Secondary schools and college labs need a small camera car for programming lessons: a robot car on mecanum wheels that drives ahead, sideways and round on the spot. It shows what it sees over Wi-Fi, measures the distance to what lies ahead and follows a line on the floor. They order it from a teaching catalogue, built and ready to run. Pupils handle it daily, and a teacher with a screwdriver repairs it.

The lessons are written for the UNO R3 controller format, so that pattern and its expansion sockets are fixed. The car works indoors on dry, smooth, hard floors and drives for about half of a lesson. It charges without its pack being taken out. The teacher must be able to see the pack's condition without opening anything, and one switch must stop the car.

The maker builds school kits and works in sheet metal, small plastics and circuit boards. Its moulds can only open in one straight pull, without slides. Assembly is by hand.

| Need | Target or limit |
|---|---|
| Volume | 4,000 cars a year |
| Storage tray, car ready to drive | 220 × 185 × 130 mm at most |
| Mass | 850 g at most |
| Speed ahead on a level floor | 0.5 m/s at least |
| Ramp | 5° |
| Camera view | turns 45° or more each way |
| Floor line | black tape, 19 mm wide |
| Supply | rechargeable pack, 7.4 V nominal |
| Average power in a lesson | 7.4 W at most |
| Running time | 2 h a charge |
| Controller | UNO R3: 68.58 × 53.34 mm, four holes, sockets at 2.54 mm pitch |

**Design reasoning**

## What the wheels must deliver

I size the drive at the mass limit: 0.85 kg weighs 8.34 N. A 5° ramp takes 8.34 × sin 5° = 0.73 N, and I allow a tenth of the weight, 0.83 N, for rolling drag. With 60 mm wheels, each of the four needs 1.56 / 4 × 0.03 = 0.012 N m.

A TT gear motor at 1:48 gives 0.02 N m continuously, 0.078 N m at stall and 245 rpm unloaded. On the level it needs 0.006 N m and turns at about 245 × (1 − 0.006 / 0.078) = 226 rpm, or 0.71 m/s. A 1:120 gearbox on the same motor would reach 245 × 48 / 120 = 98 rpm, or 0.31 m/s, and miss the speed.

Two hours at 7.4 W is 14.8 Wh. Two 18650 cells in series, 7.4 V and 2 Ah, hold exactly that.

## Where motors, pack and boards go

| Choice | Taken | Alternative, and why it loses |
|---|---|---|
| Motors | Right-angle gearboxes, cans along the car | In-line gear motors about 55 mm long: a pair fills 110 mm across the car, where the pack should lie |
| Pack | Under the deck, between the motors | Above the deck it needs 20.4 mm where 6.5 mm is free now. The top rises from 117.8 to 131.7 mm, over the limit |
| Frame | One folded tray | A flat plate needs four motor brackets and their screws |
| Wheel hub | Two halves, split at the middle plane | A one-piece hub has closed pin holes at 45°, which need slides in the mould |

The gearboxes are 18.8 mm deep. Behind the skirts they leave 49.4 mm between them, and the tips of their screws leave 40 mm. The pack is 37 mm wide. The motor cans of each side meet near the middle with 11 mm between them, at a wheelbase of 115 mm. The track is 132.6 mm.

The deck is 44.5 mm above the floor. A platform 6.5 mm above it carries the controller, and the motor leads run through that gap. The motor and power circuits sit on a shield that plugs into the UNO sockets.

## Wheels that roll sideways

Nine barrel rollers stand at 45° in each wheel, 40° apart. Where one roller hands over to the next, the wheel drops by less than 0.1 mm. Wheels of two hands are placed so that the top rollers form an X.

Each roller turns on a 2 mm steel pin held at both ends. With half the car on one wheel, 4.2 N, the pin sees 4.2 × 26.6 / 4 = 28 N mm, or 36 MPa. The outer hub half grips the pins so that they stand up during assembly. Funnels in the inner half lead their other ends home.

A coupling joins the 12 mm hexagon in the hub to the flatted motor shaft, and its crush ribs take up the play. One 35 mm screw passes through cap, hub and coupling and reaches 7 mm into the shaft's bore.

The shaft runs directly in its plastic gearbox, with the wheel's middle about 21 mm outside the shaft's weakest section. That section has a modulus of about 10 mm³, so 4.2 N gives 4.2 × 21 / 10 = 9 MPa. A stalled wheel also pushes sideways at the floor with 0.078 / 0.03 = 2.6 N, which can add 2.6 × 30 / 10 = 8 MPa. A hand leaning on one wheel with 30 N gives 63 MPa, close to what acetal bears. The step to the flats raises it further, so this stays open: the motor needs a metal shaft, or each wheel a separate axle bearing, which adds parts.

## Eyes at the nose

A folded box on the deck holds the range finder behind its front and the pan servo under its roof. The camera case is centred 2 mm from the pan axis, so even on a ramp its weight hardly loads the servo. The camera and its bracket weigh about 24 g and lie within about 25 mm of the axis, so their inertia is below 0.024 × 0.025² = 1.5 × 10⁻⁵ kg m². Reaching 500°/s in 0.05 s takes 0.0026 N m; the servo gives 0.05 N m continuously.

Three reflective sensors look down from a board under the nose, 12 mm apart, with their lenses 8 mm above the floor. When the middle one is centred on 19 mm tape, the outer lenses clear its edges by 1 mm.

## Materials and processes at 4,000 a year

| Pieces | Material | Process, and what it asks |
|---|---|---|
| Chassis, sensor box, pan bracket | Aluminium 5052-H32, 1.5 mm | Laser, press brake, powder coat, tap the bracket; 1.5 mm inside bends, round reliefs where two bends meet, holes near bends drilled after folding |
| Platform | Aluminium 5052-H32, 2 mm | Laser, powder coat, tap |
| Camera strip, screw plates | Aluminium 5052-H32, 2 mm | Laser, tap |
| Motor strips | Aluminium 5052-H32, 3 mm | Laser, tap |
| Battery cover | Clear acrylic, 3 mm | Laser, two hot bends; shows the pack |
| Hub halves, wheel caps, camera case and lid | ABS | Injection moulding; every hollow opens along the pull |
| Coupling | Acetal | Injection moulding |
| Roller core and tyre | PP and TPE | Core moulded, tyre moulded over it; 144,000 a year |
| Four circuit boards | FR4 | Etched, placed, soldered |

Gear motors, servo, camera module, pack, pins, posts and screws are bought.

## Power and leads

Each motor draws up to 1 A at stall. The bridges limit it there, and a 6.3 A fuse guards the pack. A 5 V converter feeds servo, camera and sensors. The charger sits on the shield, and a slide switch there cuts the pack from every rail. Bridges, fuse, converter, charger and the MOSFETs that the switch controls aren't placed on the modelled shield yet; their room and heat must be worked out.

Motor leads rise through two deck slots. The battery and tracker leads pass grommets with 15 mm bores; the 13 × 7 mm battery plug measures 14.8 mm corner to corner, so it goes through. The camera lead has a bow for both ends of the pan.

## Building and repairing it

1. Press studs and standoffs into the chassis, then screw each motor through the skirt into its strip.
2. Fit the posts, the filled sensor box and the tracker.
3. Tape the pack to its cover and hang the cover from six posts. Its screws are nylon, which can't be drawn tight enough to craze acrylic.
4. Add platform, controller and shield, and plug in the motor leads.
5. Fit bracket and horn to the centred servo, then the camera with its strip.
6. Push on couplings and wheels, add caps and centre screws, and plug in the other leads.

A wheel comes off with one screw. The pack comes out from below after six.

Lock nuts behind motors, camera, servo and range finder would need a spanner, so their screws end in tapped aluminium. Each motor has a strip for its two screws, and so has the camera; the second screw keeps a strip from turning. Servo and range finder have a plate of 4.6 × 7 mm for each screw. Its corners reach 4.2 mm from the screw, while the servo's case stands 2.5 mm away and the sensor box's side 3 mm, so it can't spin. A 4 mm square nut reaches only 2.8 mm and would spin beside the box's side. Nylon patches keep these screws from working loose.

The controller's screws have cross-recessed cheese heads, 4.5 mm wide. A socket strip begins 2.44 mm from the middle of one of them, so a 5 mm pan head would touch it.

## Check against the brief

| Target | Verdict |
|---|---|
| 4,000 a year | The processes suit it; hand assembly, with 36 rollers a car, must still be timed and costed |
| 220 × 185 × 130 mm | Met: 192.5 × 165.8 × 117.8 mm |
| 850 g | Met: 745 g |
| 0.5 m/s | Met by calculation: 0.71 m/s |
| 5° ramp | Met by calculation: 0.012 of 0.02 N m |
| Sideways and turning on the spot | To be tested; roller drag is an assumption |
| Camera 45° each way | Met: 55° |
| 19 mm line | Spacing fits; reading to be tested |
| Distance ahead, Wi-Fi picture | To be tested |
| 7.4 V pack, charged in place, visible | Voltage and view met; the tape hides the middle of its underside, but its sides and ends can be seen. The charging jack is in place, the charger must still be placed |
| 7.4 W average | To be tested. Half-time driving takes 3.6 W; camera, controller, tracker and range finder take 1.2 + 0.7 + 0.5 + 0.3 = 2.7 W. That is 6.3 W before the servo and converter losses |
| 2 h | To be tested; at 7.4 W there is no reserve. Non-stop driving lasts about 1.5 h. An ageing pack falls short, so it needs 18650 cells of more than 2 Ah |
| UNO R3 | Met: 68.58 × 53.34 mm, four holes, 2.54 mm pitch; the shield fills the sockets and offers pins above it instead |
| One switch stops the car | Open: the switch is in place, but the MOSFETs with which it cuts the pack from every rail must still be placed |
| Repair with a screwdriver | Met: every screw has a cross recess, and tapped strips and plates stand in for nuts |
| Daily handling | Open: a 30 N hand brings the wheel shaft to 63 MPa; drops to be tested |

Weak points, and what they need:

- The wheels have no encoders, so the car drifts from a straight or sideways path. The buyer must say how much the lessons bear; less takes encoders.
- The tracker board stands 12 mm ahead of the chassis and takes a head-on bump first. A bumper must go ahead of it; the tray leaves 27.5 mm.
- The hub lugs end less than 1 mm inside the rolling circle, so carpet will rub on them; the brief asks only for hard floors.
- The camera can't tilt, and only software keeps its pan within 55°. Pupils' programs could strain its lead, so the bracket must get a stop.

design.py (build123d, millimetres) builds the pieces and their assembly, and ends with product, the parts list, where each made piece names the folder of its shop programs. Its other words: bodies: what moves as one, the first standing still; joins: how the copies of a body hold; joints: a tree, each at 0 in the pose drawn; couples: gears, screws, belts and cables; rolls: how it runs on the floor; cables: drawn only; order: each copy with the way it comes from, and how far; show: about six seconds of the product at work; along: threaded on before the wire is fixed; yearly: how many are made in a year; spec: the ratings, loads, sizes and flows of such a product; drives: what moves each axis. Part 1 of 3:

FILE: design.py
"""Mecanum camera robot car. The nose points to -y, the car's left is +x."""

import functools
import math

from build123d import *


BASE = (Align.CENTER, Align.CENTER, Align.MIN)
SIDES = (1, -1)

# Sheet metal
SHEET = 1.5
BEND_R = 1.5
SETBACK = SHEET + BEND_R
RELIEF = 1.5  # across the round relief where two bends meet
SEAM = 0.8  # open seam between two panels
CLEAR_M3, CLEAR_M25, CLEAR_M2 = 3.4, 2.9, 2.4
CLINCH_HOLE, STUD_HOLE = 4.2, 3
MOTOR_STRIP, CAMERA_STRIP = (7, 3), (6, 2)  # tapped for two screws: width, thickness
SCREW_PLATE = (4.6, 7, 2)  # tapped for one screw; the wall beside it keeps it from turning

# Chassis
DECK = 44.5
UNDER_DECK = DECK - SHEET
HALF_WIDTH = 45
NOSE, TAIL, END_HALF, FACET_ANGLE = -89.5, 91, 22.5, 20
FACET_RUN = (HALF_WIDTH - END_HALF) * math.tan(math.radians(FACET_ANGLE))
SKIRT_EDGE, END_EDGE, FOOT_LENGTH = 15, 20, 10.5
NOTCH_WIDTH, NOTCH_TOP = 26, 27
NICK_Y, NICK = 34.5, (3, 1.5)
HOOK_WINDOW = (5, 6.5)
SHAFT_HOLE, PEG_HOLE = 8, 4.5
LEAD_SLOT_AT, LEAD_SLOT = (26.5, 7), (7, 16)
BATTERY_HOLE_Y, TRACKER_HOLE_Y = 56, -50
GROMMET_HOLE, GROMMET_BORE, GROMMET_D, GROMMET_LIP = 20, 15, 25, 2  # passes the plugs
GROMMETS = [(0, BATTERY_HOLE_Y), (0, TRACKER_HOLE_Y)]

# Wheels
AXLE_Y, WHEEL_R, WHEEL_X = 57.5, 30, 66.3
ROLLERS, ROLLER_ANGLE = 9, 45
ROLLER_PITCH_R, ROLLER_LENGTH, ROLLER_END_R = 24.4, 26, 4.05
ROLLER_R = WHEEL_R - ROLLER_PITCH_R
CORE_R, CORE_END_R, CORE_PROUD, CORE_BORE = 2.9, 2.6, 0.2, 2.25
PIN_D, PIN_LENGTH, PIN_PLAY = 2, 30, 0.15  # the pins are ordered to length within 0.1
PIN_FUNNEL = [(9.4, -0.1), (7, 1.7)]  # leads a pin's end into its seat: height, and how much wider than the seat
CRUSH = 0.04  # how far a crush rib or a gripping seat stands into what it holds
LUG_FACE = ROLLER_LENGTH / 2 + 0.3
POCKET_ROWS = [(-24, 6.1), (3, 6), (8, 5.5), (LUG_FACE, 4.6)]  # along the roller, radius of its room
HUB_ROWS = [  # height, radius between lugs, radius of a lug's crest, its angle, its spread behind and ahead
    (-1, 24.4, 29.8, 20.5, 8.7, 8.8),
    (4, 24.1, 29.6, 20.5, 8.5, 8.6),
    (8, 23.7, 29.3, 20.5, 8.2, 8.9),
    (10.5, 23.2, 28.8, 21, 7.8, 8.8),
    (12.3, 22.5, 27.6, 21.5, 7.4, 8.2),
    (13.6, 21.7, 25.7, 22.5, 7.2, 7.8),
    (14.4, 20.8, 23.4, 24, 7.4, 8),
    (14.7, 19.8, 21.4, 25, 7.6, 8.5),
]
HUB_FACE = HUB_ROWS[-1][0]
DISH_R, DISH_FLOOR_R, DISH_LEAD = 16.2, 15.8, 1
WEB, GATE_X, GATE_DIMPLE = 2, -8.5, (4.5, 0.5)
LUG_CORE_ARC, LUG_CORE_WIDTH, LUG_CORE_TOP = [(21.9, 25), (19.8, 36), (19.5, 50)], 2.7, 12.2  # radius and angle of three points
PILOT_D, PILOT_FLAT, PILOT_HEIGHT, PILOT_PLAY, LEAD_IN = 9, 3.7, 2.5, 0.2, 0.4
HUB_SCREW_R, HUB_SCREWS, HUB_BOSS_D, HUB_BOSS_TOP = 12, 4, 4.8, 9.5
TAPPING_MOUTH, TAPPING_CLEAR, PIN_DRAFT = 1.85, 2.6, 0.6
HEX_AF, HEX_PLAY, HEX_BOSS_D, HEX_TOP = 12, 0.2, 17, 9  # 12 mm wheel hexagon
CAP_D, CAP_FLAT_D, CAP_TOP, CAP_RIM, CAP_SKIRT, CAP_WALL = 32, 19.5, 16.6, 14.6, 11.5, 1.6
CAP_RECESS_D, CAP_SEAT, CAP_STEM_D = 6, 14, 6
COUPLING_D, COUPLING_END, COUPLING_WALL, COUPLING_TUBE_D = 9, 20.3, 1.5, 5.7
RIB_R, RIB_NOSE, HEX_RIB_PITCH, SHAFT_RIB_PITCH = 0.5, 1, 4.8, 2.6  # crush ribs, in pairs, which take up the play both ways
# name, side, end, hand of the rollers (1: right), angle of the first roller from the top; the top rollers form an X
WHEELS = [("front left", 1, -1, 1, 16), ("front right", -1, -1, -1, 8), ("rear left", 1, 1, -1, 0), ("rear right", -1, 1, 1, -16)]

# TT gear motor
GEARBOX = (37.6, 22.5, 18.8)
GEARBOX_NOSE, MOTOR_END = 11.3, -52
MOTOR_SCREW_X, MOTOR_SCREW_PITCH, PEG_X, HOOK_X, MOTOR_LUG_X = -20.5, 17.5, -11, -28.5, 14.3
CAN_D, CAN_FLATS, CRADLE_END, TAB_X, TAB_Y = 20, 15, -34, -48, 5
SHAFT_D, SHAFT_FLATS, SHAFT_OUT, SHAFT_PLAY, SHAFT_BORE = 5.4, 3.7, 9, 0.15, 2
GEARBOX_WALL, GEARBOX_SCREW, GEAR_PIN_D, ROTOR_SHAFT_D, ARMATURE_D, CAN_END = 1.3, (-24, 5), 2, 2, 12.4, -46
GEAR_MODULE, BACKLASH = 0.5, 0.15
# From the wheel back to the motor: the gear that drives, its axis, teeth of the wheel that it drives, and its own teeth; 1:48 in all
STAGES = [("Middle gear", PEG_X, 28, 16), ("Idler gear", 0, 32, 12), ("Crown gear", PEG_X, 33, 11), ("Motor pinion", None, 24, 7)]
GEAR_LEVELS = [(-4.4, -1.7), (-6.9, -4.8), (-16.4, -14.1), (-13.2, -11.9)]  # underside and top of each driven wheel
MOTOR_FACE = HALF_WIDTH - SHEET
SHAFT_END = WHEEL_X - MOTOR_FACE - SHAFT_OUT  # from the wheel's middle plane

# Sensor box and range finder
BOX_HALF, BOX_FRONT, BOX_BACK, BOX_TOP = 29.3, -82.8, -33, 74
BOX_TAB_Y, BOX_TAB_NECK = -71, 5.5
BOX_TAB_X, BOX_TAB_WIDTH, BOX_TAB_END = 20.5, 10, 15.5
BOX_POST = (23.5, -37)  # far enough in from the bend that its screw bears flat
EYE_X, EYE_Z, EYE_D, EYE_LENGTH, EYE_HOLE, EYE_SCREW_X = 12.8, 60, 16, 13.3, 17, 24.8
SPACER_LENGTH, EYE_SEAT = 5, 1.3
RANGER = (54.6, 20)
RANGER_FACE = BOX_FRONT + SHEET + SPACER_LENGTH

# Pan servo and bracket
PAN_Y = -59.7
SERVO = (22.8, 12.2)  # 9 g micro servo
SERVO_MID, SERVO_EARS, SERVO_EAR_T, SERVO_UP, SERVO_DOWN = -5.3, 32.3, 2.5, 6.8, 15.9
SERVO_HOLE_PITCH = 27.8
SERVO_SCREWS = [SERVO_MID - s * SERVO_HOLE_PITCH / 2 for s in SIDES]
COLLAR_D, COLLAR_TOP, GEAR_COVER_X, GEAR_COVER_D = 11.6, 10.8, -6.6, 5.6
SPLINE_D, SPLINE_TEETH, SPLINE_TOP = 4.8, 20, 13.8
SERVO_Z = BOX_TOP - SHEET - SPACER_LENGTH - SERVO_EAR_T
HORN_LENGTH, HORN_WIDTH, HORN_T, HORN_HUB_D, HORN_HUB, HORN_SCREW_X = 34, 4.6, 1.5, 7, 3.7, 8.8
HORN_TOP = SERVO_Z + SPLINE_TOP + 1.2
BRACKET_TOP = HORN_TOP - HORN_T
BRACKET_HALF, BRACKET_FRONT, BRACKET_R, EAR_WIDTH, EAR_TOP = 22.5, -7.8, 5, 8, 87

# Camera; z runs from the back of the case to its face
CAMERA_BACK, CAMERA_Z = -50, 101
CASE, CASE_DEPTH, CASE_R, CASE_WALL, CASE_DRAFT = (46, 31), 15.3, 3, 1.6, 0.7
PANEL, PANEL_DEPTH = (41.2, 26.2), 0.8
BOSS_OCTAGON, RIB_OCTAGON, RIB_WIDTH, RIB_GAPS = (21, 15, 3.3), (32, 23.4, 4.8), 1.8, (7.6, 4)
LENS_HOLE, LENS_D, LENS_TIP = 9, 7.2, 18
LUG_AT, LUG_R, LUG_T = (18.5, -18.5), 2.7, 3
CASE_SCREWS, CASE_BOSS_D = (34, 19), 4.4
MODULE, MODULE_BACK, MODULE_T = (40, 25), 6.2, 1.2
LID_T, LID_PLAY, LID_SEAT, LID_POST_D = 1.5, 0.15, 2.6, 7
MODULE_SOCKET, LID_WINDOW, LID_VENTS = (7, -7.5), (11.5, 6), (5, 3.5, (1.6, 11))

# Platform, boards and battery
PLATFORM_HALF, PLATFORM_FRONT, PLATFORM_BACK, PLATFORM_T, PLATFORM_R = 28.8, -17.5, 53, 2, 2
PLATFORM_POSTS = [(s * 24.5, y) for y in (-13, 47) for s in SIDES]
PLATFORM_POST, CONTROLLER_POST = 8, 7
PLATFORM_Z = UNDER_DECK + PLATFORM_POST
BOARD_T, PITCH, STRIP_SOCKET, STRIP_BAR = 1.6, 2.54, 8.5, 2.5
CONTROLLER_Z = PLATFORM_Z + PLATFORM_T + CONTROLLER_POST
SHIELD_Z = CONTROLLER_Z + BOARD_T + STRIP_SOCKET + STRIP_BAR
UNO_BACK, UNO_WIDTH, SHIELD_BACK = 53.8, 53.34, 59.5
TRACKER_POSTS, TRACKER_POST = [(s * 9, -82) for s in SIDES], 25
TRACKER_HALF, TRACKER_FRONT, TRACKER_SHOULDER, TRACKER_NECK, TRACKER_BACK = 20, -101.5, -89, 13.5, -69
TRACKER_Z = UNDER_DECK - TRACKER_POST - BOARD_T
SENSOR_PITCH, SENSOR_Y = 12, -94.6
PACK, TAPE_T = (37, 68, 19), 1.4  # two 18650 cells in their sleeve, midway between the motors' screws
COVER_POST, COVER_T, COVER_HALF = 22, 3, 16  # the bay takes a pack up to 20.5 thick
COVER_WALL, COVER_BEND_R = (62, 14), 3  # length and height of the walls that keep the pack off the motors
BAY_POST, BAY_EAR_R, TAIL_POST, TAIL_EAR_R = (12, 39), 5, (26, 83), 4.3  # the bay's posts are the pack's end stops
COVER_POSTS = [(s * x, y) for x, y in ((BAY_POST[0], -BAY_POST[1]), TAIL_POST, BAY_POST) for s in SIDES]
SCREWED_POSTS, STUD_POSTS = COVER_POSTS[:4], COVER_POSTS[4:]  # those under the platform stand on flush studs
COVER_TOP = UNDER_DECK - COVER_POST
PACK_Z = COVER_TOP + TAPE_T + PACK[2] / 2
BOX_POST_LENGTH = BOX_TOP - SHEET - DECK


def uno(u, v):
    """A place on the Arduino UNO R3 pattern: u from the USB edge, v from the power side."""
    return v - UNO_WIDTH / 2, UNO_BACK - u


UNO_HOLES = [uno(13.97, 2.54), uno(15.24, 50.8), uno(66.04, 35.56), uno(66.04, 7.62)]
UNO_FRONT = [uno(66.04, 0), uno(66.04, 2.54), uno(68.58, 5.08), uno(68.58, 37.85), uno(66.04, 40.39), uno(66.04, UNO_WIDTH)]
UNO_STRIPS = {"J11": (10, uno(30.23, 50.8)), "J12": (8, uno(54.61, 50.8)), "J13": (8, uno(36.83, 2.54)), "J14": (6, uno(57.15, 2.54))}

# JST wire-to-board series: pitch, width, length past the end pins, height, wall, pin, pins off the middle
JST = {"XH": (2.5, 5.75, 2.45, 7, 0.8, 0.64, 0.5), "PH": (2, 4.5, 1.95, 6, 0.6, 0.5, 0.55)}
ANGLED_SET = {"XH": 2.2, "PH": 0.25}  # from the solder pins to the back of an angled socket's shroud
ANGLED_CHEEK = {"XH": (1.2, 2.3), "PH": (0.7, 1.35)}  # its two cheeks: how thick, and how far they reach behind the pins
SURFACE_BASE, SURFACE_LENGTH, SURFACE_TAIL = 0.6, 11.95, 5  # JST B4B-PH-SM4-TB
PLUG_PROUD = 2
T_PLUG, T_PITCH, T_BLADE, T_SOCKET_HEIGHT, T_SLEEVE = (13, 7, 7.5), 6.6, (3.8, 1.4, 8), 11, 10

# Slide switch
POWER_SWITCH_L = 8.6  # body length along the travel
POWER_SWITCH_W = 4.4  # body width
POWER_SWITCH_H = 4.5  # body height, along the lever
POWER_SWITCH_TURN = 90  # 0: lever up from the board, 90: lever level with the board
POWER_SWITCH_MID = 2.2  # height of the body's middle above the board
POWER_SWITCH_LEVER = 2  # how far the lever stands out
POWER_SWITCH_LEVER_X = 2  # lever size along the travel
POWER_SWITCH_LEVER_Y = 1.5  # lever size across
POWER_SWITCH_TRAVEL = 2  # travel from one position to the next
POWER_SWITCH_WAYS = 2  # positions
POWER_SWITCH_PINS = [[-2, 0], [0, 0], [2, 0]]  # pins' places on the board, x and y
POWER_SWITCH_PEGS = [-4.1, 4.1]  # x of the frame's solder legs, if it has them
POWER_SWITCH_PIN = 0.6  # pin width


def row(ways, pitch, y=0):
    return [((k - (ways - 1) / 2) * pitch, y) for k in range(ways)]


# Parts that are soldered in as pieces: the drill and the places of their leads
LEADS = {
    "XH socket 4": (1, row(4, 2.5)), "XH socket 5": (1, row(5, 2.5)), "XH angled socket 5": (1, row(5, 2.5)),
    "PH socket 4": (0.8, row(4, 2)), "PH angled socket 2": (0.8, row(2, 2)),
    **{f"{kind} {ways}": (1, row(ways, PITCH)) for kind in ("Socket strip", "Stacking bar") for ways in (6, 8, 10)},
    **{f"Servo bar {colour}": (1, row(4, PITCH)) for colour in ("yellow", "red", "black")},
    "Infrared receiver": (0.8, row(3, PITCH)), "Power switch body": (0.9, POWER_SWITCH_PINS),
    "USB socket": (1, [(1.25, 0), (-1.25, 0), (-1.25, -2), (1.25, -2)]),
    "Reflective sensor": (1, [(2.75, -1.27), (2.75, 1.27), (-2.75, 1.27), (-2.75, -1.27)]),  # TCRT5000: collector, emitter, cathode, anode
    "Transducer": (1, row(2, 10)),
}
# Flat tabs and frame legs, which take a hand's force: their place, and their hole's size along x and y
LEGS = {
    "USB socket": [(s * 6.02, -4.71, 2.3, 2.3) for s in SIDES],
    "Power switch body": [(x, 0, 1.5, 1.5) for x in POWER_SWITCH_PEGS],
    "Barrel jack": [(0, 0, 3, 1), (0, -6, 3, 1), (4.7, -3, 1, 3)],
    "T plug": [(-T_PITCH / 2, 0, 4.2, 1.8), (T_PITCH / 2, 0, 1.8, 4.2)],
}
# Moulded legs and pegs, in bare holes: their place and the drill
PEGS = {"Reflective sensor": [(0, 1.9, 2.5), (0, -1.9, 2.5), (4.65, 2.45, 1)]}
USB_SHELL, USB_MID, USB_PAD_T = (12, 16.2, 10.6), -6.8, 0.25
# For each board, reference: piece, x, y, turn, side (1 on top, -1 underneath)
CONTROLLER_PARTS = {
    **{ref: (f"Socket strip {ways}", *at, 90, 1) for ref, (ways, at) in UNO_STRIPS.items()},
    "J1": ("USB socket", *uno(8.7, 38.1), 180, 1),
    "J2": ("Barrel jack", *uno(10.5, 7.6), 180, 1),
    "SW1": ("Reset button", *uno(5.5, 49.2), 90, 1),
}
SHIELD_PARTS = {
    **{ref: (f"Stacking bar {ways}", *at, 90, -1) for ref, (ways, at) in UNO_STRIPS.items()},
    "J1": ("T plug", 22.4, 52.4, 90, 1),
    "J2": ("Charging jack", -19.5, 53, 180, 1),
    "J3": ("PH socket 4", 14.2, -5.6, 90, 1),
    "J5": ("XH socket 5", 15.7, 11.1, 90, 1),
    "J6": ("XH socket 4", 15.7, 25.9, 90, 1),
    "J7": ("PH socket 4", 15.2, 36.6, 0, 1),
    "J15": ("Servo bar yellow", -5.6, 12, 90, 1),
    "J16": ("Servo bar red", -5.6 + PITCH, 12, 90, 1),
    "J17": ("Servo bar black", -5.6 + 2 * PITCH, 12, 90, 1),
    "J21": ("PH angled socket 2", 9, -8.2, 180, -1),
    "J22": ("PH angled socket 2", -9, -8.2, 180, -1),
    "J23": ("PH angled socket 2", -1, 53, 0, -1),
    "J24": ("PH angled socket 2", -9, 53, 0, -1),
    "C1": ("Capacitor", -4.2, -1.5, 0, 1),
    "C2": ("Capacitor", -18.8, 7, 0, 1),
    "C3": ("Capacitor", -4.4, 45.3, 0, 1),
    "U5": ("Infrared receiver", 5, 35.6, 180, 1),
    "SW1": ("Power switch body", -24.3, 34, -90, 1),
}
TRACKER_PARTS = {
    **{f"U{k + 1}": ("Reflective sensor", x, SENSOR_Y, 90, -1) for k, (x, _) in enumerate(row(3, SENSOR_PITCH))},
    "J1": ("XH angled socket 5", 0, -76, 180, 1),
}
RANGER_PARTS = {
    "LS1": ("Transducer", -EYE_X, 0, 90, -1),
    "MK1": ("Transducer", EYE_X, 0, 90, -1),
    "J1": ("PH surface socket 4", 19.4, 0, -90, 1),
}


# ---------------------------------------------------------------- sheet metal
# A wall is (plane, face, from, to): the plane is the wall's outside, with its origin on the outer corner
# of the bend and y toward the face that it is folded from; the bend runs from .. to along its x.


def bend_section(plane, start):
    """The quarter ring of a bend."""
    with BuildSketch() as ring:
        Circle(SETBACK)
        Circle(BEND_R, mode=Mode.SUBTRACT)
        Rectangle(SETBACK, SETBACK, align=Align.MIN, mode=Mode.INTERSECT)
    return Plane(plane.from_local_coords((start, -SETBACK, -SETBACK)), x_dir=plane.y_dir, z_dir=plane.x_dir) * ring.sketch


def wall_plane(a, b, z):
    """The wall that hangs from the edge a to b of an outline that runs anticlockwise."""
    along = (Vector(b) - Vector(a)).normalized()
    return Plane((Vector(*a, z) + Vector(*b, z)) / 2, x_dir=along, z_dir=(along.Y, -along.X, 0))


def inset(turn, depth=SETBACK):
    """How much shorter an edge gets, depth inside a corner that turns by this angle."""
    return depth * math.tan(math.radians(turn / 2))


DECK_OUTLINE = [(-END_HALF, NOSE), (END_HALF, NOSE), (HALF_WIDTH, NOSE + FACET_RUN), (HALF_WIDTH, TAIL - FACET_RUN),
                (END_HALF, TAIL), (-END_HALF, TAIL), (-HALF_WIDTH, TAIL - FACET_RUN), (-HALF_WIDTH, NOSE + FACET_RUN)]
SKIRT_MID = (NOSE + TAIL) / 2
SKIRT_HALF = (TAIL - NOSE) / 2 - FACET_RUN
FACET_HALF = math.hypot(HALF_WIDTH - END_HALF, FACET_RUN) / 2
BOX_POSTS = [(s * BOX_POST[0], BOX_POST[1]) for s in SIDES]
BOX_TABS = [(s * BOX_TAB_X, BOX_TAB_Y) for s in SIDES]
MOTOR_SCREWS = [(end * (AXLE_Y + MOTOR_SCREW_X), WHEEL_R + s * MOTOR_SCREW_PITCH / 2) for end in SIDES for s in SIDES]
# Holes that take a clinch fastener or lie near a bend are drilled after folding
DECK_DRILLED = ([(at, STUD_HOLE) for at in TRACKER_POSTS + STUD_POSTS + BOX_POSTS] + [(at, CLINCH_HOLE) for at in PLATFORM_POSTS]
                + [(at, CLEAR_M3) for at in SCREWED_POSTS])


def deck_face():
    with BuildSketch() as deck:
        Polygon(*DECK_OUTLINE, align=None)
        offset(amount=-SETBACK, kind=Kind.INTERSECTION)
        with Locations(*deck.vertices()):
            Circle(RELIEF / 2, mode=Mode.SUBTRACT)
        with Locations(*[(s * LEAD_SLOT_AT[0], LEAD_SLOT_AT[1]) for s in SIDES]):
            RectangleRounded(*LEAD_SLOT, 1.5, mode=Mode.SUBTRACT)
        with Locations(*GROMMETS):
            Circle(GROMMET_HOLE / 2, mode=Mode.SUBTRACT)
        with Locations(*BOX_TABS):
            Circle(CLEAR_M3 / 2, mode=Mode.SUBTRACT)
    return deck.sketch


def end_face(notched):
    """The flat middle panel of the nose or the tail."""
    with BuildSketch() as panel:
        with Locations((0, -SETBACK)):
            Rectangle(2 * (END_HALF - inset(FACET_ANGLE, SHEET)) - SEAM, DECK - END_EDGE - SETBACK, align=(Align.CENTER, Align.MAX))
        if notched:
            with Locations((0, NOTCH_TOP - DECK)):
                RectangleRounded(NOTCH_WIDTH, NOTCH_TOP, 0.5, align=(Align.CENTER, Align.MAX), mode=Mode.SUBTRACT)
    return panel.sketch


def facet_face(way):
    """A slanted panel; its foot, which covers the skirt's end, lies toward way."""
    inner, outer = -FACET_HALF + inset(FACET_ANGLE, SHEET) + SEAM / 2, FACET_HALF - 0.3
    corners = [(inner, -SETBACK), (inner, END_EDGE - DECK), (outer - FOOT_LENGTH, END_EDGE - DECK),
               (outer - FOOT_LENGTH, SKIRT_EDGE - DECK), (outer, SKIRT_EDGE - DECK), (outer, -SETBACK)]
    with BuildSketch() as panel:
        Polygon(*[(way * u, w) for u, w in corners][::way], align=None)
        fillet(panel.vertices().group_by(Axis.Y)[0], 0.8)
    return panel.sketch


def skirt_face(side):
    at = lambda y, z: (side * (y - SKIRT_MID), z - DECK)
    with BuildSketch() as skirt:
        with Locations((0, -SETBACK)):
            Rectangle(2 * (SKIRT_HALF - SHEET - 0.3), DECK - SKIRT_EDGE - SETBACK, align=(Align.CENTER, Align.MAX))
        for end in SIDES:
            with Locations(at(end * AXLE_Y, WHEEL_R)):
                Circle(SHAFT_HOLE / 2, mode=Mode.SUBTRACT)
            with Locations(at(end * (AXLE_Y + PEG_X), WHEEL_R)):
                Circle(PEG_HOLE / 2, mode=Mode.SUBTRACT)
            with Locations(at(end * (AXLE_Y + HOOK_X), WHEEL_R)):
                RectangleRounded(*HOOK_WINDOW, 0.5, mode=Mode.SUBTRACT)
        with Locations(at(NICK_Y, SKIRT_EDGE)):
            Rectangle(NICK[0], 2 * NICK[1], mode=Mode.SUBTRACT)
    return skirt.sketch


def chassis_walls():
    blunt, sharp = inset(FACET_ANGLE) + RELIEF / 2, inset(90 - FACET_ANGLE) + RELIEF / 2
    end = lambda notched: (end_face(notched), blunt - END_HALF, END_HALF - blunt)
    facet = lambda way: (facet_face(way), *sorted((way * (blunt - FACET_HALF), way * (FACET_HALF - sharp))))
    skirt = lambda side: (skirt_face(side), sharp - SKIRT_HALF, SKIRT_HALF - sharp)
    panels = [end(True), facet(1), skirt(1), facet(-1), end(False), facet(1), skirt(-1), facet(-1)]
    return [(wall_plane(a, b, DECK), *panel) for a, b, panel in zip(DECK_OUTLINE, DECK_OUTLINE[1:] + DECK_OUTLINE[:1], panels)]


def make_chassis():
    deck, walls = deck_face(), chassis_walls()
    with BuildPart() as chassis:
        extrude(Plane.XY.offset(DECK) * deck, SHEET, dir=(0, 0, -1))
        for plane, face, start, stop in walls:
            extrude(bend_section(plane, start), stop - start, dir=plane.x_dir)
            extrude(plane * face, SHEET, dir=-plane.z_dir)
        for at, d in DECK_DRILLED:
            with Locations((*at, DECK)):
                Hole(d / 2, SHEET)
        with BuildSketch(Plane.YZ):
            with Locations(*MOTOR_SCREWS):
                Circle(CLEAR_M3 / 2)
        extrude(amount=HALF_WIDTH, both=True, mode=Mode.SUBTRACT)
    return chassis.part


BOX_MID, BOX_LENGTH, BOX_HEIGHT = (BOX_FRONT + BOX_BACK) / 2, BOX_BACK - BOX_FRONT, BOX_TOP - DECK


def roof_face():
    with BuildSketch() as roof:
        with Locations((0, BOX_BACK)):
            Rectangle(2 * (BOX_HALF - SETBACK), BOX_LENGTH - SETBACK, align=(Align.CENTER, Align.MAX))
        with Locations(*roof.vertices().group_by(Axis.Y)[0]):
            Circle(RELIEF / 2, mode=Mode.SUBTRACT)
        with Locations((0, PAN_Y)):
            Circle(COLLAR_D / 2 + 0.3, mode=Mode.SUBTRACT)
        with Locations((GEAR_COVER_X, PAN_Y)):
            Circle(GEAR_COVER_D / 2 + 0.3, mode=Mode.SUBTRACT)
        with Locations(*[(x, PAN_Y) for x in SERVO_SCREWS]):
            Circle(CLEAR_M2 / 2, mode=Mode.SUBTRACT)
    return roof.sketch


def box_front_face():
    with BuildSketch() as front:
        with Locations((0, -SETBACK)):
            Rectangle(2 * BOX_HALF, BOX_HEIGHT - SETBACK, align=(Align.CENTER, Align.MAX))
        with Locations(*[(s * EYE_X, EYE_Z - BOX_TOP) for s in SIDES]):
            Circle(EYE_HOLE / 2, mode=Mode.SUBTRACT)
        with Locations(*[(s * EYE_SCREW_X, EYE_Z - BOX_TOP) for s in SIDES]):
            Circle(CLEAR_M2 / 2, mode=Mode.SUBTRACT)
    return front.sketch


def box_side_face(side):
    covered = SHEET + 0.2  # the front panel covers the side's end
    with BuildSketch() as wall:
        with Locations((side * covered / 2, -SETBACK)):
            Rectangle(BOX_LENGTH - covered, BOX_HEIGHT - SETBACK, align=(Align.CENTER, Align.MAX))
        with Locations((side * (BOX_TAB_Y - BOX_MID), -BOX_HEIGHT)):
            Rectangle(BOX_TAB_NECK + 2 * RELIEF, 2 * SETBACK, mode=Mode.SUBTRACT)
    return wall.sketch


def box_tab_face():
    with BuildSketch() as tab:
        with Locations((0, -SETBACK)):
            Rectangle(BOX_TAB_NECK, SETBACK, align=(Align.CENTER, Align.MAX))
        with Locations((0, -SETBACK - RELIEF)):
            RectangleRounded(BOX_TAB_WIDTH, BOX_HALF - BOX_TAB_END - SETBACK - RELIEF, 1.5, align=(Align.CENTER, Align.MAX))
    return tab.sketch


def box_walls():
    """The front, the two sides, and the tab that each side folds inward."""
    corner = SETBACK + RELIEF / 2
    front = (wall_plane((-BOX_HALF, BOX_FRONT), (BOX_HALF, BOX_FRONT), BOX_TOP), box_front_face(), corner - BOX_HALF, BOX_HALF - corner)
    sides = [(Plane((s * BOX_HALF, BOX_MID, BOX_TOP), x_dir=(0, s, 0), z_dir=(s, 0, 0)), box_side_face(s),
              *sorted((s * (corner - BOX_LENGTH / 2), s * BOX_LENGTH / 2))) for s in SIDES]
    tabs = [(Plane((s * BOX_HALF, BOX_TAB_Y, DECK), x_dir=(0, s, 0), z_dir=(0, 0, -1)), box_tab_face(), -BOX_TAB_NECK / 2, BOX_TAB_NECK / 2) for s in SIDES]
    return [front, *sides, *tabs]


def make_sensor_box():
    roof, walls = roof_face(), box_walls()
    with BuildPart() as box:
        extrude(Plane.XY.offset(BOX_TOP) * roof, SHEET, dir=(0, 0, -1))
        for plane, face, start, stop in walls:
            extrude(bend_section(plane, start), stop - start, dir=plane.x_dir)
            extrude(plane * face, SHEET, dir=-plane.z_dir)
        with Locations(*[(*at, BOX_TOP) for at in BOX_POSTS]):
            Hole(CLEAR_M3 / 2, SHEET)
        with Locations(*[(*at, DECK + SHEET) for at in BOX_TABS]):
            Hole(CLINCH_HOLE / 2, SHEET)
    return box.part


BRACKET_BACK = CAMERA_BACK + SHEET - PAN_Y
BRACKET_Z = BRACKET_TOP - SHEET
EAR_HOLE_Z = CAMERA_Z + LUG_AT[1] - BRACKET_Z


def bracket_face():
    with BuildSketch() as plate:
        with Locations((0, BRACKET_FRONT)):
            Rectangle(2 * BRACKET_HALF, BRACKET_BACK - SETBACK - BRACKET_FRONT, align=(Align.CENTER, Align.MIN))
        fillet(plate.vertices().group_by(Axis.Y)[0], BRACKET_R)
        Circle(HORN_HUB_D / 2 + 0.2, mode=Mode.SUBTRACT)
        with Locations((0, BRACKET_FRONT)):
            Circle(0.8, mode=Mode.SUBTRACT)  # marks straight ahead
    return plate.sketch


def ear_face():
    with BuildSketch() as ear:
        with Locations((0, -SETBACK)):
            Rectangle(EAR_WIDTH, EAR_TOP - BRACKET_Z - SETBACK, align=(Align.CENTER, Align.MAX))
        fillet(ear.vertices().group_by(Axis.Y)[0], 2.5)
    return ear.sketch


def bracket_walls():
    return [(Plane((s * (BRACKET_HALF - EAR_WIDTH / 2), BRACKET_BACK, 0), x_dir=(1, 0, 0), z_dir=(0, 1, 0)), ear_face(), -EAR_WIDTH / 2, EAR_WIDTH / 2) for s in SIDES]


def make_pan_bracket():
    plate, walls = bracket_face(), bracket_walls()
    with BuildPart() as bracket:
        extrude(plate, SHEET, dir=(0, 0, 1))
        for plane, face, start, stop in walls:
            extrude(bend_section(plane, start), stop - start, dir=plane.x_dir)
            extrude(plane * face, SHEET, dir=-plane.z_dir)
        with Locations(*[(s * HORN_SCREW_X, 0, SHEET) for s in SIDES]):
            Hole(1.6 / 2, SHEET)  # tapped M1.6: four threads, which outlast the screw's shank
        with Locations(*[Plane((s * LUG_AT[0], BRACKET_BACK, EAR_HOLE_Z), z_dir=(0, 1, 0)) for s in SIDES]):
            Hole(CLEAR_M25 / 2, SHEET)
    return bracket.part


def platform_face():
    with BuildSketch() as plate:
        with Locations((0, PLATFORM_FRONT)):
            RectangleRounded(2 * PLATFORM_HALF, PLATFORM_BACK - PLATFORM_FRONT, PLATFORM_R, align=(Align.CENTER, Align.MIN))
        with Locations(*PLATFORM_POSTS):
            Circle(CLEAR_M3 / 2, mode=Mode.SUBTRACT)
    return plate.sketch


def make_platform():
    plate = platform_face()
    with BuildPart() as platform:
        extrude(plate, PLATFORM_T)
        with Locations(*[(*at, PLATFORM_T) for at in UNO_HOLES]):
            Hole(2.5 / 2)  # tapped M2.5
    return platform.part


def tapped_strip(pitch, d, width, thick):
    """Takes two screws, which keep it from turning."""
    with BuildPart() as strip:
        with BuildSketch():
            SlotCenterToCenter(pitch, width)
        extrude(amount=thick)
        with Locations(*[(s * pitch / 2, 0, thick) for s in SIDES]):
            Hole(d / 2)  # tapped
    return strip.part


def make_motor_strip():
    return tapped_strip(MOTOR_SCREW_PITCH, 3, *MOTOR_STRIP)


def make_camera_strip():
    return tapped_strip(2 * LUG_AT[0], 2.5, *CAMERA_STRIP)


def make_screw_plate():
    width, length, thick = SCREW_PLATE
    with BuildPart() as plate:
        Box(width, length, thick, align=BASE)
        with Locations((0, 0, thick)):
            Hole(2 / 2)  # tapped M2
    return plate.part


def cover_face():
    (bay_x, bay_y), (tail_x, tail_y) = BAY_POST, TAIL_POST
    with BuildSketch() as plate:
        with Locations((0, -bay_y)):
            Rectangle(2 * COVER_HALF, bay_y + tail_y, align=(Align.CENTER, Align.MIN))
        with Locations(*[(0, s * bay_y) for s in SIDES]):
            SlotCenterToCenter(2 * bay_x, 2 * BAY_EAR_R)
        with Locations((0, tail_y)):
            SlotCenterToCenter(2 * tail_x, 2 * TAIL_EAR_R)
        fillet([v for v in plate.vertices() if abs(v.Y - tail_y + TAIL_EAR_R) < 0.01 and abs(v.X) < tail_x - 1], 4)
        with Locations(*COVER_POSTS):
            Circle(CLEAR_M3 / 2, mode=Mode.SUBTRACT)
    return plate.sketch


def make_battery_cover():
    plate = cover_face()
    (length, height), outside = COVER_WALL, COVER_BEND_R + COVER_T
    with BuildPart() as cover:
        extrude(plate, COVER_T)
        with BuildSketch(Plane.XZ):
            with Locations((COVER_HALF, outside)):
                Circle(outside)
                Circle(COVER_BEND_R, mode=Mode.SUBTRACT)
                Rectangle(outside, outside, align=(Align.MIN, Align.MAX), mode=Mode.INTERSECT)
                with Locations((COVER_BEND_R, 0)):
                    Rectangle(COVER_T, height - COVER_BEND_R, align=Align.MIN)
            mirror(about=Plane.YZ)
        extrude(amount=length / 2, both=True)
        fillet(cover.edges().filter_by(Axis.X).group_by(Axis.Z)[-1], COVER_BEND_R)
    return cover.part


# ---------------------------------------------------------------- wheels
# z is the axle, z = 0 the wheel's middle plane, and the first roller lies on +x.

ROLLER_WAY = Vector(0, math.sin(math.radians(ROLLER_ANGLE)), math.cos(math.radians(ROLLER_ANGLE)))


def roller_plane(along=0, hand=1):
    way = Vector(0, hand * ROLLER_WAY.Y, ROLLER_WAY.Z)
    return Plane(Vector(ROLLER_PITCH_R, 0, 0) + way * along, x_dir=(1, 0, 0), z_dir=way)


def all_round(shape):
    return [shape.rotate(Axis.Z, k * 360 / ROLLERS) for k in range(ROLLERS)]


def hub_section(z, valley, crest, angle, behind, ahead):
    """One scalloped contour of a hub half."""
    points, pitch, steps = [], 360 / ROLLERS, 12
    for k in range(ROLLERS * steps):
        turn = k * pitch / steps
        off = (turn - angle + pitch / 2) % pitch - pitch / 2
        r = valley + (crest - valley) * math.exp(-abs(off / (ahead if off > 0 else behind)) ** 2.6)
        points.append(Vector(r, 0, z).rotate(Axis.Z, turn))
    return Wire([Edge.make_spline(points, periodic=True, parameters=list(range(len(points) + 1)))])


@functools.cache
def hub_skin():
    """The outside of a hub half: a rounded face that swells into nine teardrop lugs."""
    return Solid.make_loft([hub_section(*r) for r in HUB_ROWS])


def room_section(radius, reach, tail, lean):
    """Across a roller: round over its back, and open to the rim and to the middle plane."""
    with BuildSketch() as room:
        with BuildLine():
            back = CenterArc((0, 0), radius, 180 + lean, 90 - lean)
            Polyline(back @ 1, (reach, -radius), (reach, tail), (back @ 0 + Vector(-math.tan(math.radians(lean)), 1) * (tail - (back @ 0).Y)), back @ 0)
        make_face()
    return room.sketch


@functools.cache
def roller_room():
    """What a hub half leaves free for one roller."""
    sections = [roller_plane(along) * room_section(radius, 16, 16, 2) for along, radius in POCKET_ROWS]
    with BuildPart() as room:
        loft(sections, ruled=True)
    return room.part


@functools.cache
def pin_pocket(inner):
    """The seat of a pin's end, open toward the other half, which shuts the pin in. The outer half's grips it, so that it stands while the wheel is closed."""
    r, tip = (PIN_D + PIN_PLAY) / 2 if inner else PIN_D / 2 - CRUSH, PIN_LENGTH / 2 + PIN_PLAY
    back = (ROLLER_PITCH_R, tip * ROLLER_WAY.Y + 0.7 * r)
    with BuildPart() as pocket:
        with BuildSketch(roller_plane(tip)):
            with Locations((0, 4 - r)):
                SlotOverall(8, 2 * r, rotation=90)
        extrude(amount=-4)
        with BuildSketch():
            with Locations(back):
                RectangleRounded(2 * r + 0.1, 10, r, align=(Align.CENTER, Align.MAX))
        extrude(amount=HUB_FACE, mode=Mode.INTERSECT)
        for z, wider in PIN_FUNNEL:
            with BuildSketch(Plane.XY.offset(z)):
                with Locations((back[0], back[1] + wider / 20)):
                    RectangleRounded(2 * r + wider, 3, 0.9, align=(Align.CENTER, Align.MAX))
        loft(ruled=True)
    return pocket.part


@functools.cache
def lug_core():
    """Hollows the rim between two lugs, from the inside."""
    with BuildPart() as core:
        with BuildSketch(Plane.XY.offset(LUG_CORE_TOP)):
            with BuildLine(mode=Mode.PRIVATE) as middle:
                ThreePointArc(*[Vector(r, 0).rotate(Axis.Z, angle) for r, angle in LUG_CORE_ARC])
            SlotArc(middle.line.edge(), LUG_CORE_WIDTH)
        extrude(amount=-LUG_CORE_TOP - 0.5, taper=-0.7)
    return core.part


def hub_hollows(inner):
    """All that a hub half lacks on the side of the rollers."""
    return [*all_round(roller_room()), *all_round(pin_pocket(inner)), *all_round(lug_core())]


def pilot_outline(play):
    """Centres the halves on each other; its flat lets them close one way only."""
    with BuildSketch() as pilot:
        Circle(PILOT_D / 2 + play)
        with Locations((PILOT_FLAT + play, 0)):
            Rectangle(PILOT_D, PILOT_D, align=(Align.MIN, Align.CENTER), mode=Mode.SUBTRACT)
    return pilot.sketch


@functools.cache
def hub_dish():
    skin = hub_skin()
    with BuildPart() as dish:
        add(skin)
        split(bisect_by=Plane.XY)
        with BuildSketch(Plane.XZ):
            Polygon((0, WEB), (DISH_FLOOR_R - 0.6, WEB), (DISH_FLOOR_R, WEB + 0.6), (DISH_R, HUB_FACE - DISH_LEAD),
                    (DISH_R + DISH_LEAD + 1, HUB_FACE + 1), (0, HUB_FACE + 1), align=None)
        revolve(mode=Mode.SUBTRACT)
    return dish.part


@functools.cache
def hub_rim(inner):
    """The dish with its lugs; the inner half's is the outer half's with wider seats."""
    dish, hollows = (hub_rim(False), all_round(pin_pocket(True))) if inner else (hub_dish(), hub_hollows(False))
    with BuildPart() as rim:
        add(dish)
        add(hollows, mode=Mode.SUBTRACT)
    return rim.part


HUB_SCREW_PLACES = [at.position for at in PolarLocations(HUB_SCREW_R, HUB_SCREWS, 180 / HUB_SCREWS)]


def outer_hub(body):
    """Adds the screw bosses and the pilot's hole."""
    pilot = pilot_outline(PILOT_PLAY / 2)
    with BuildPart() as hub:
        add(body)
        with Locations(*[at + (0, 0, WEB) for at in HUB_SCREW_PLACES]):
            Cone(HUB_BOSS_D / 2, HUB_BOSS_D / 2 - 0.15, HUB_BOSS_TOP - WEB, align=BASE)
        extrude(pilot, WEB, mode=Mode.SUBTRACT)
        with BuildSketch():
            with Locations(*HUB_SCREW_PLACES):
                Circle(TAPPING_MOUTH / 2)
        extrude(amount=HUB_BOSS_TOP, taper=PIN_DRAFT, mode=Mode.SUBTRACT)
    return hub.part


def inner_hub(body):
    """Adds the hexagon socket, the pilot and the screw holes."""
    pilot = pilot_outline(0)
    with BuildPart() as hub:
        add(body)
        with BuildSketch(Plane.XY.offset(WEB)):
            Circle(HEX_BOSS_D / 2)
            RegularPolygon(HEX_AF / 2, 6, major_radius=False, mode=Mode.SUBTRACT)
        extrude(amount=HEX_TOP - WEB, taper=0.6)
        with BuildSketch(Plane.XY.offset(HEX_TOP)):
            RegularPolygon(HEX_AF / 2 + LEAD_IN, 6, major_radius=False)
        extrude(amount=-2 * LEAD_IN, taper=30, mode=Mode.SUBTRACT)
        extrude(pilot, -PILOT_HEIGHT)
        chamfer(hub.edges().filter_by_position(Axis.Z, -PILOT_HEIGHT - 0.1, -PILOT_HEIGHT + 0.1), LEAD_IN)
        with Locations((GATE_X, 0)):
            Cone(GATE_DIMPLE[0] / 2, GATE_DIMPLE[0] / 2 - 0.3, GATE_DIMPLE[1], align=BASE, mode=Mode.SUBTRACT)  # clears the other half's gate
        with Locations(*HUB_SCREW_PLACES):
            Cylinder(TAPPING_CLEAR / 2, 4 * WEB, mode=Mode.SUBTRACT)
        Cylinder(CLEAR_M25 / 2, 4 * WEB, mode=Mode.SUBTRACT)
    return hub.part


@functools.cache
def make_outer_hub_right():
    return outer_hub(hub_rim(False))


@functools.cache
def make_inner_hub_right():
    return inner_hub(hub_rim(True))


def make_outer_hub_left():
    return mirror(make_outer_hub_right(), Plane.XZ)


def make_inner_hub_left():
    return mirror(make_inner_hub_right(), Plane.XZ)


def core_outline():
    half = ROLLER_LENGTH / 2
    with BuildSketch(Plane.XZ) as outline:
        Polygon((0, -half), (CORE_END_R, -half), (CORE_R, 0), (CORE_END_R, half), (0, half), align=None)
    return outline.sketch


def make_roller_core():
    outline = core_outline()
    with BuildPart() as core:
        revolve(outline)
        with BuildSketch():
            Circle(CORE_BORE / 2)
        extrude(amount=ROLLER_LENGTH / 2, both=True, taper=-PIN_DRAFT, mode=Mode.SUBTRACT)
    return core.part


def make_roller_tyre():
    """A barrel whose crown lies on the wheel's circle."""
    half, outline = ROLLER_LENGTH / 2 - CORE_PROUD, core_outline()
    with BuildPart() as tyre:
        with BuildSketch(Plane.XZ) as profile:
            with BuildLine():
                ThreePointArc((ROLLER_END_R, -half), (ROLLER_R, 0), (ROLLER_END_R, half))
                Polyline((ROLLER_END_R, half), (0, half), (0, -half), (ROLLER_END_R, -half))
            make_face()
            fillet([v for v in profile.vertices() if v.X > 1], 0.5)
        revolve()
        revolve(outline, mode=Mode.SUBTRACT)
    return tyre.part


def make_roller_pin():
    with BuildPart() as pin:
        Cylinder(PIN_D / 2, PIN_LENGTH, align=BASE)
        chamfer(pin.edges().filter_by(GeomType.CIRCLE), 0.2)
    return pin.part


def make_wheel_cap():
    r, hole, under = CAP_D / 2, CLEAR_M25 / 2, CAP_TOP - CAP_WALL
    with BuildPart() as cap:
        with BuildSketch(Plane.XZ):
            Polygon((hole - 0.05, CAP_SEAT), (hole + 0.1, PILOT_HEIGHT), (CAP_STEM_D / 2 - 0.2, PILOT_HEIGHT), (CAP_STEM_D / 2, CAP_SEAT - CAP_WALL - 0.6),
                    (CAP_RECESS_D / 2 + CAP_WALL - 0.2, CAP_SEAT - CAP_WALL + 0.4), (CAP_RECESS_D / 2 + CAP_WALL, under), (CAP_FLAT_D / 2 - 0.3, under),
                    (r - CAP_WALL - 0.1, CAP_RIM - CAP_WALL + 0.4), (r - CAP_WALL, CAP_SKIRT), (r - 0.3, CAP_SKIRT), (r, CAP_RIM),
                    (CAP_FLAT_D / 2, CAP_TOP), (CAP_RECESS_D / 2, CAP_TOP), (CAP_RECESS_D / 2 - 0.1, CAP_SEAT), align=None)
        revolve()
    return cap.part


def shaft_outline(play=0):
    """The flatted shaft of a TT gear motor."""
    with BuildSketch() as shaft:
        Circle((SHAFT_D + play) / 2)
        Rectangle(SHAFT_FLATS + play, 2 * SHAFT_D, mode=Mode.INTERSECT)
    return shaft.sketch


def crush_rib(length, draft=0):
    """Stands on z = 0, with its pointed end up."""
    shoulder = RIB_R - (length - RIB_NOSE) * math.tan(math.radians(draft))
    with BuildPart() as rib:
        with BuildSketch(Plane.XZ):
            Polygon((0, 0), (RIB_R, 0), (shoulder, length - RIB_NOSE), (RIB_R / 2, length), (0, length), align=None)
        revolve()
    return rib.part


def make_coupling():
    socket, across = shaft_outline(SHAFT_PLAY), HEX_AF + 0.15  # the wheel's socket at its mouth
    hex_rib, shaft_rib = crush_rib(HEX_TOP - WEB - 1, 0.6), crush_rib(COUPLING_END - SHAFT_END - 1)
    with BuildPart() as coupling:
        with BuildSketch(Plane.XY.offset(HEX_TOP)):
            RegularPolygon((across - HEX_PLAY) / 2, 6, major_radius=False)
        extrude(amount=WEB - HEX_TOP, taper=0.6)
        with Locations(Location((0, 0, HEX_TOP), (180, 0, 0))), PolarLocations(across / 2 + CRUSH - RIB_R, 3, 30), GridLocations(0, HEX_RIB_PITCH, 1, 2):
            add(hex_rib)
        with BuildSketch(Plane.XY.offset(WEB)):
            Circle(HEX_AF / 2 - COUPLING_WALL)
            Circle(COUPLING_TUBE_D / 2, mode=Mode.SUBTRACT)
        extrude(amount=HEX_TOP - WEB - COUPLING_WALL, taper=1, mode=Mode.SUBTRACT)
        with BuildSketch(Plane.XY.offset(HEX_TOP)):
            Circle(COUPLING_D / 2)
        extrude(amount=COUPLING_END - HEX_TOP, taper=1)
        extrude(Plane.XY.offset(SHAFT_END) * socket, COUPLING_END, mode=Mode.SUBTRACT)
        chamfer(coupling.faces().sort_by(Axis.Z)[-1].inner_wires()[0].edges(), LEAD_IN)
        with Locations((0, 0, SHAFT_END)), GridLocations(SHAFT_FLATS + 2 * (RIB_R - CRUSH), SHAFT_RIB_PITCH, 2, 2):
            add(shaft_rib)
        with BuildSketch(Plane.XY.offset(HEX_TOP)):
            Circle(CLEAR_M25 / 2)
        extrude(amount=HEX_TOP, both=True, taper=-PIN_DRAFT, mode=Mode.SUBTRACT)
    return coupling.part


# ---------------------------------------------------------------- camera case

CASE_CEILING = CASE_DEPTH - PANEL_DEPTH - CASE_WALL
CASE_INSIDE = (CASE[0] - 2 * CASE_WALL, CASE[1] - 2 * CASE_WALL)
CASE_SCREW_PLACES = [(a * CASE_SCREWS[0] / 2, b * CASE_SCREWS[1] / 2) for a in SIDES for b in SIDES]


def octagon(width, height, corner):
    x, y = width / 2, height / 2
    return [(x, corner - y), (x, y - corner), (x - corner, y), (corner - x, y), (-x, y - corner), (-x, corner - y), (corner - x, -y), (x - corner, -y)]

def case_outside():
    with BuildPart() as case:
        with BuildSketch():
            RectangleRounded(*CASE, CASE_R)
        extrude(amount=CASE_DEPTH, taper=CASE_DRAFT)
        fillet(case.edges().group_by(Axis.Z)[-1], 0.8)
        with BuildSketch(Plane.XY.offset(CASE_DEPTH)):
            RectangleRounded(*PANEL, 1.3)
        extrude(amount=-PANEL_DEPTH, taper=15, mode=Mode.SUBTRACT)
        with BuildSketch(Plane.XY.offset(CASE_DEPTH - PANEL_DEPTH)):
            width, height, corner = RIB_OCTAGON
            Polygon(*octagon(width, height, corner), align=None)
            Polygon(*octagon(width - 2 * RIB_WIDTH, height - 2 * RIB_WIDTH, corner - 0.6 * RIB_WIDTH), align=None, mode=Mode.SUBTRACT)
            Rectangle(RIB_GAPS[0], CASE[1], mode=Mode.SUBTRACT)
            Rectangle(CASE[0], RIB_GAPS[1], mode=Mode.SUBTRACT)
            Polygon(*octagon(*BOSS_OCTAGON), align=None)
        extrude(amount=PANEL_DEPTH, taper=20)
        with BuildSketch() as lug:
            x, y = LUG_AT
            Polygon((x - LUG_R - 1.5, 1 - CASE[1] / 2), (x - LUG_R, y - LUG_R), (x + LUG_R, y - LUG_R), (x + LUG_R + 1.3, 2.5 - CASE[1] / 2), align=None)
            fillet(lug.vertices().group_by(Axis.Y)[0], LUG_R)
            mirror(about=Plane.YZ)
        extrude(amount=LUG_T)
        with Locations(*[(s * LUG_AT[0], LUG_AT[1], LUG_T) for s in SIDES]):
            Hole(CLEAR_M25 / 2, LUG_T)
        with Locations((0, 0, CASE_DEPTH)):
            Hole(LENS_HOLE / 2, CASE_DEPTH - CASE_CEILING + 0.5)
    return case.part


def case_room():
    with BuildPart() as room:
        with BuildSketch():
            RectangleRounded(*CASE_INSIDE, CASE_R - CASE_WALL)
        extrude(amount=CASE_CEILING, taper=CASE_DRAFT)
        fillet(room.edges().group_by(Axis.Z)[-1], 0.6)
        with BuildSketch(Plane.XY.offset(MODULE_BACK + MODULE_T)):
            with Locations(*CASE_SCREW_PLACES):
                Circle(CASE_BOSS_D / 2)
        extrude(amount=CASE_CEILING, taper=-1, mode=Mode.SUBTRACT)
        with BuildSketch(Plane.XY.offset(MODULE_BACK)):
            with Locations(*CASE_SCREW_PLACES):
                Circle(TAPPING_MOUTH / 2)
        extrude(amount=CASE_CEILING - MODULE_BACK + 0.2, taper=PIN_DRAFT)
    return room.part


def make_camera_case():
    outside, room = case_outside(), case_room()
    with BuildPart() as case:
        add(outside)
        add(room, mode=Mode.SUBTRACT)
    return case.part


def make_camera_lid():
    count, pitch, vent = LID_VENTS
    with BuildPart() as lid:
        with BuildSketch():
            RectangleRounded(CASE_INSIDE[0] - 2 * LID_PLAY, CASE_INSIDE[1] - 2 * LID_PLAY, CASE_R - CASE_WALL)
            with Locations(MODULE_SOCKET):
                RectangleRounded(*LID_WINDOW, 0.5, mode=Mode.SUBTRACT)
            with Locations(*row(count, pitch, 4)):
                SlotOverall(vent[1], vent[0], rotation=90, mode=Mode.SUBTRACT)
        extrude(amount=LID_T, taper=3)
        with Locations(*[(*at, LID_T) for at in CASE_SCREW_PLACES]):
            Cone(LID_POST_D / 2, LID_POST_D / 2 - 0.1, LID_SEAT + 1.2 - LID_T, align=BASE)
            Cone(CASE_BOSS_D / 2 + 0.5, CASE_BOSS_D / 2 + 0.3, MODULE_BACK - LID_T, align=BASE)
        with Locations(*CASE_SCREW_PLACES):
            Cone(2.35, 2.25, LID_SEAT, align=BASE, mode=Mode.SUBTRACT)
            Cone(TAPPING_CLEAR / 2 - 0.05, TAPPING_CLEAR / 2 + 0.05, MODULE_BACK, align=BASE, mode=Mode.SUBTRACT)
    return lid.part


# ---------------------------------------------------------------- circuit boards


def part_place(x, y, turn, side):
    """Where a soldered part stands on its board; underneath, it is turned over about its own x."""
    return Location((x, y, BOARD_T if side > 0 else 0), (0, 0, turn)) * Location((0, 0, 0), (0 if side > 0 else 180, 0, 0))


def lead_holes(piece):
    drill, leads = LEADS.get(piece, (0, []))
    return [(*at, drill, drill) for at in leads] + LEGS.get(piece, [])


def board(outline, holes, hole_d, parts):
    with BuildPart() as bare:
        with BuildSketch():
            add(outline)
            for at in holes:
                with Locations(at):
                    Circle(hole_d / 2, mode=Mode.SUBTRACT)
            for piece, x, y, turn, side in parts.values():
                for u, v, along, across in lead_holes(piece) + [(*peg, peg[2]) for peg in PEGS.get(piece, [])]:
                    with Locations(tuple((part_place(x, y, turn, side) * Location((u, v))).position)[:2]):
                        if along == across:
                            Circle(along / 2, mode=Mode.SUBTRACT)
                        else:
                            SlotOverall(max(along, across), min(along, across), rotation=turn + 90 * (across > along), mode=Mode.SUBTRACT)
        extrude(amount=BOARD_T)
    return bare.part


def uno_outline(back, radius):
    with BuildSketch() as outline:
        Polygon(*UNO_FRONT, (UNO_WIDTH / 2, back), (-UNO_WIDTH / 2, back), align=None)
        fillet([v for v in outline.vertices() if abs(v.X) > UNO_WIDTH / 2 - 0.1], radius)
    return outline.sketch


def controller_outline():
    return uno_outline(UNO_BACK, 0.5)


def shield_outline():
    return uno_outline(SHIELD_BACK, 1.2)


def tracker_outline():
    side = [(TRACKER_HALF, TRACKER_FRONT), (TRACKER_HALF, TRACKER_SHOULDER),
            (TRACKER_NECK, TRACKER_SHOULDER + TRACKER_HALF - TRACKER_NECK), (TRACKER_NECK, TRACKER_BACK)]
    with BuildSketch() as outline:
        Polygon(*side, *[(-x, y) for x, y in reversed(side)], align=None)
        fillet(outline.vertices(), 2.5)
    return outline.sketch


def ranger_outline():
    with BuildSketch() as outline:
        RectangleRounded(*RANGER, 2)
    return outline.sketch


RANGER_HOLES = [(s * EYE_SCREW_X, 0) for s in SIDES]


def make_controller_board():
    return board(controller_outline(), UNO_HOLES, 3.2, CONTROLLER_PARTS)


def make_shield_board():
    return board(shield_outline(), [], 0, SHIELD_PARTS)


def make_tracker_board():
    return board(tracker_outline(), TRACKER_POSTS, 3.2, TRACKER_PARTS)


def make_range_finder_board():
    return board(ranger_outline(), RANGER_HOLES, 2.2, RANGER_PARTS)


# ---------------------------------------------------------------- parts on the boards, bought

TAIL_END = -BOARD_T - 1  # solder tails


def tails(piece, top=0.5):
    """The leads and legs of a soldered part."""
    drill, leads = LEADS.get(piece, (0, []))
    tab = lambda along, across: Box(*((along - 0.6, 0.4) if along > across else (0.4, across - 0.6)), top - TAIL_END, align=BASE)
    return ([Location((*at, TAIL_END)) * Solid.make_cylinder(0.3 * drill, top - TAIL_END) for at in leads]
            + [Location((x, y, TAIL_END)) * tab(*hole) for x, y, *hole in LEGS.get(piece, [])])


def jst_length(series, ways):
    return (ways - 1) * JST[series][0] + 2 * JST[series][2]


def jst_shell(series, ways):
    """A shrouded header with its mouth up and its pins on the x axis."""
    pitch, width, _, height, wall, pin, off = JST[series]
    length = jst_length(series, ways)
    with BuildPart() as shell:
        with Locations((0, -off, 0)):
            Box(length, width, height, align=BASE)
        with Locations((0, -off, 1.5)):
            Box(length - 2 * wall, width - 2 * wall, height, align=BASE, mode=Mode.SUBTRACT)
        with Locations(*[(s * (ways - 1) * pitch / 2, width / 2 - off, height) for s in SIDES]):
            Box(1.4, 2 * wall, height, mode=Mode.SUBTRACT)  # key slots
        with Locations(*[(x, 0, 1.5) for x, _ in row(ways, pitch)]):
            Cylinder(pin / 2, height - 2.5, align=BASE)
    return shell.part


def jst_mouth(piece):
    """Where the shroud lies in a socket; an angled one opens toward -y."""
    _, width, *_, off = JST[piece[:2]]
    if "angled" in piece:
        return Location((0, -ANGLED_SET[piece[:2]], width / 2 + off), (90, 0, 0))
    return Location((0, 0, SURFACE_BASE if "surface" in piece else 0))


def jst_socket(series, ways, angled=False):
    pitch, width, *_, pin, off = JST[series]
    piece, (cheek, reach) = f"{series} {'angled ' * angled}socket {ways}", ANGLED_CHEEK[series]
    shell, leads = jst_mouth(piece) * jst_shell(series, ways), tails(piece, width / 2 + off if angled else 0.5)
    with BuildPart() as socket:
        add(shell)
        add(leads)
        if angled:
            with Locations(*[(x, pin / 2, width / 2 + off) for x, _ in row(ways, pitch)]):
                Box(pin, ANGLED_SET[series] + pin, pin, align=(Align.CENTER, Align.MAX, Align.CENTER))
            with Locations(*row(2, jst_length(series, ways) - cheek, reach)):
                Box(cheek, ANGLED_SET[series] + reach, width / 2 + off, align=(Align.CENTER, Align.MAX, Align.MIN))
    return socket.part


def jst_plug(series, ways):
    """The crimp housing, as it sits in jst_shell."""
    pitch, width, _, height, wall, pin, off = JST[series]
    with BuildPart() as plug:
        with Locations((0, -off, 1.5)):
            Box(jst_length(series, ways) - 2 * wall - 0.1, width - 2 * wall - 0.1, height - 1.5 + PLUG_PROUD, align=BASE)
        with Locations(*[(s * (ways - 1) * pitch / 2, width / 2 - off - wall, height / 2 + 0.2) for s in SIDES]):
            Box(1.1, 2 * wall, height / 2, align=BASE)  # keys
        with Locations((0, -off, height + PLUG_PROUD - 0.8)):
            Box(jst_length(series, ways) - 0.4, width - 2 * wall - 0.1, 0.8, align=BASE)  # finger grip
        with Locations(*row(ways, pitch)):
            Cylinder(pin / 2, height - 0.5, align=BASE, mode=Mode.SUBTRACT)
    return plug.part


def make_xh_socket_4():
    return jst_socket("XH", 4)


def make_xh_socket_5():
    return jst_socket("XH", 5)


def make_xh_angled_socket_5():
    return jst_socket("XH", 5, True)


def make_ph_socket_4():
    return jst_socket("PH", 4)


def make_ph_surface_socket_4():
    pitch, width, *_, pin, off = JST["PH"]
    shell = jst_mouth("PH surface socket 4") * jst_shell("PH", 4)
    with BuildPart() as socket:
        add(shell)
        with Locations((0, -off)):
            Box(jst_length("PH", 4), width, SURFACE_BASE, align=BASE)
            Box(SURFACE_LENGTH, 3, SURFACE_BASE + 1.5, align=BASE)  # carries the two solder tabs
        with Locations(*row(4, pitch)):
            Box(pin, SURFACE_TAIL, pin, align=(Align.CENTER, Align.MAX, Align.MIN))
    return socket.part


def make_ph_angled_socket_2():
    return jst_socket("PH", 2, True)


def make_xh_plug_4():
    return jst_plug("XH", 4)


def make_xh_plug_5():
    return jst_plug("XH", 5)


def make_ph_plug_4():
    return jst_plug("PH", 4)


def make_ph_plug_2():
    return jst_plug("PH", 2)


STRIP_PIN, STRIP_MATE = 0.64, 6  # 2.54 mm header: pin, and how far it goes into a socket


def socket_strip(ways):
    leads = tails(f"Socket strip {ways}")
    with BuildPart() as strip:
        Box(ways * PITCH - 0.3, PITCH - 0.1, STRIP_SOCKET, align=BASE)
        with Locations(*[(x, 0, STRIP_SOCKET) for x, _ in row(ways, PITCH)]):
            Hole(STRIP_PIN / 2, STRIP_MATE + 0.5)
        add(leads)
    return strip.part
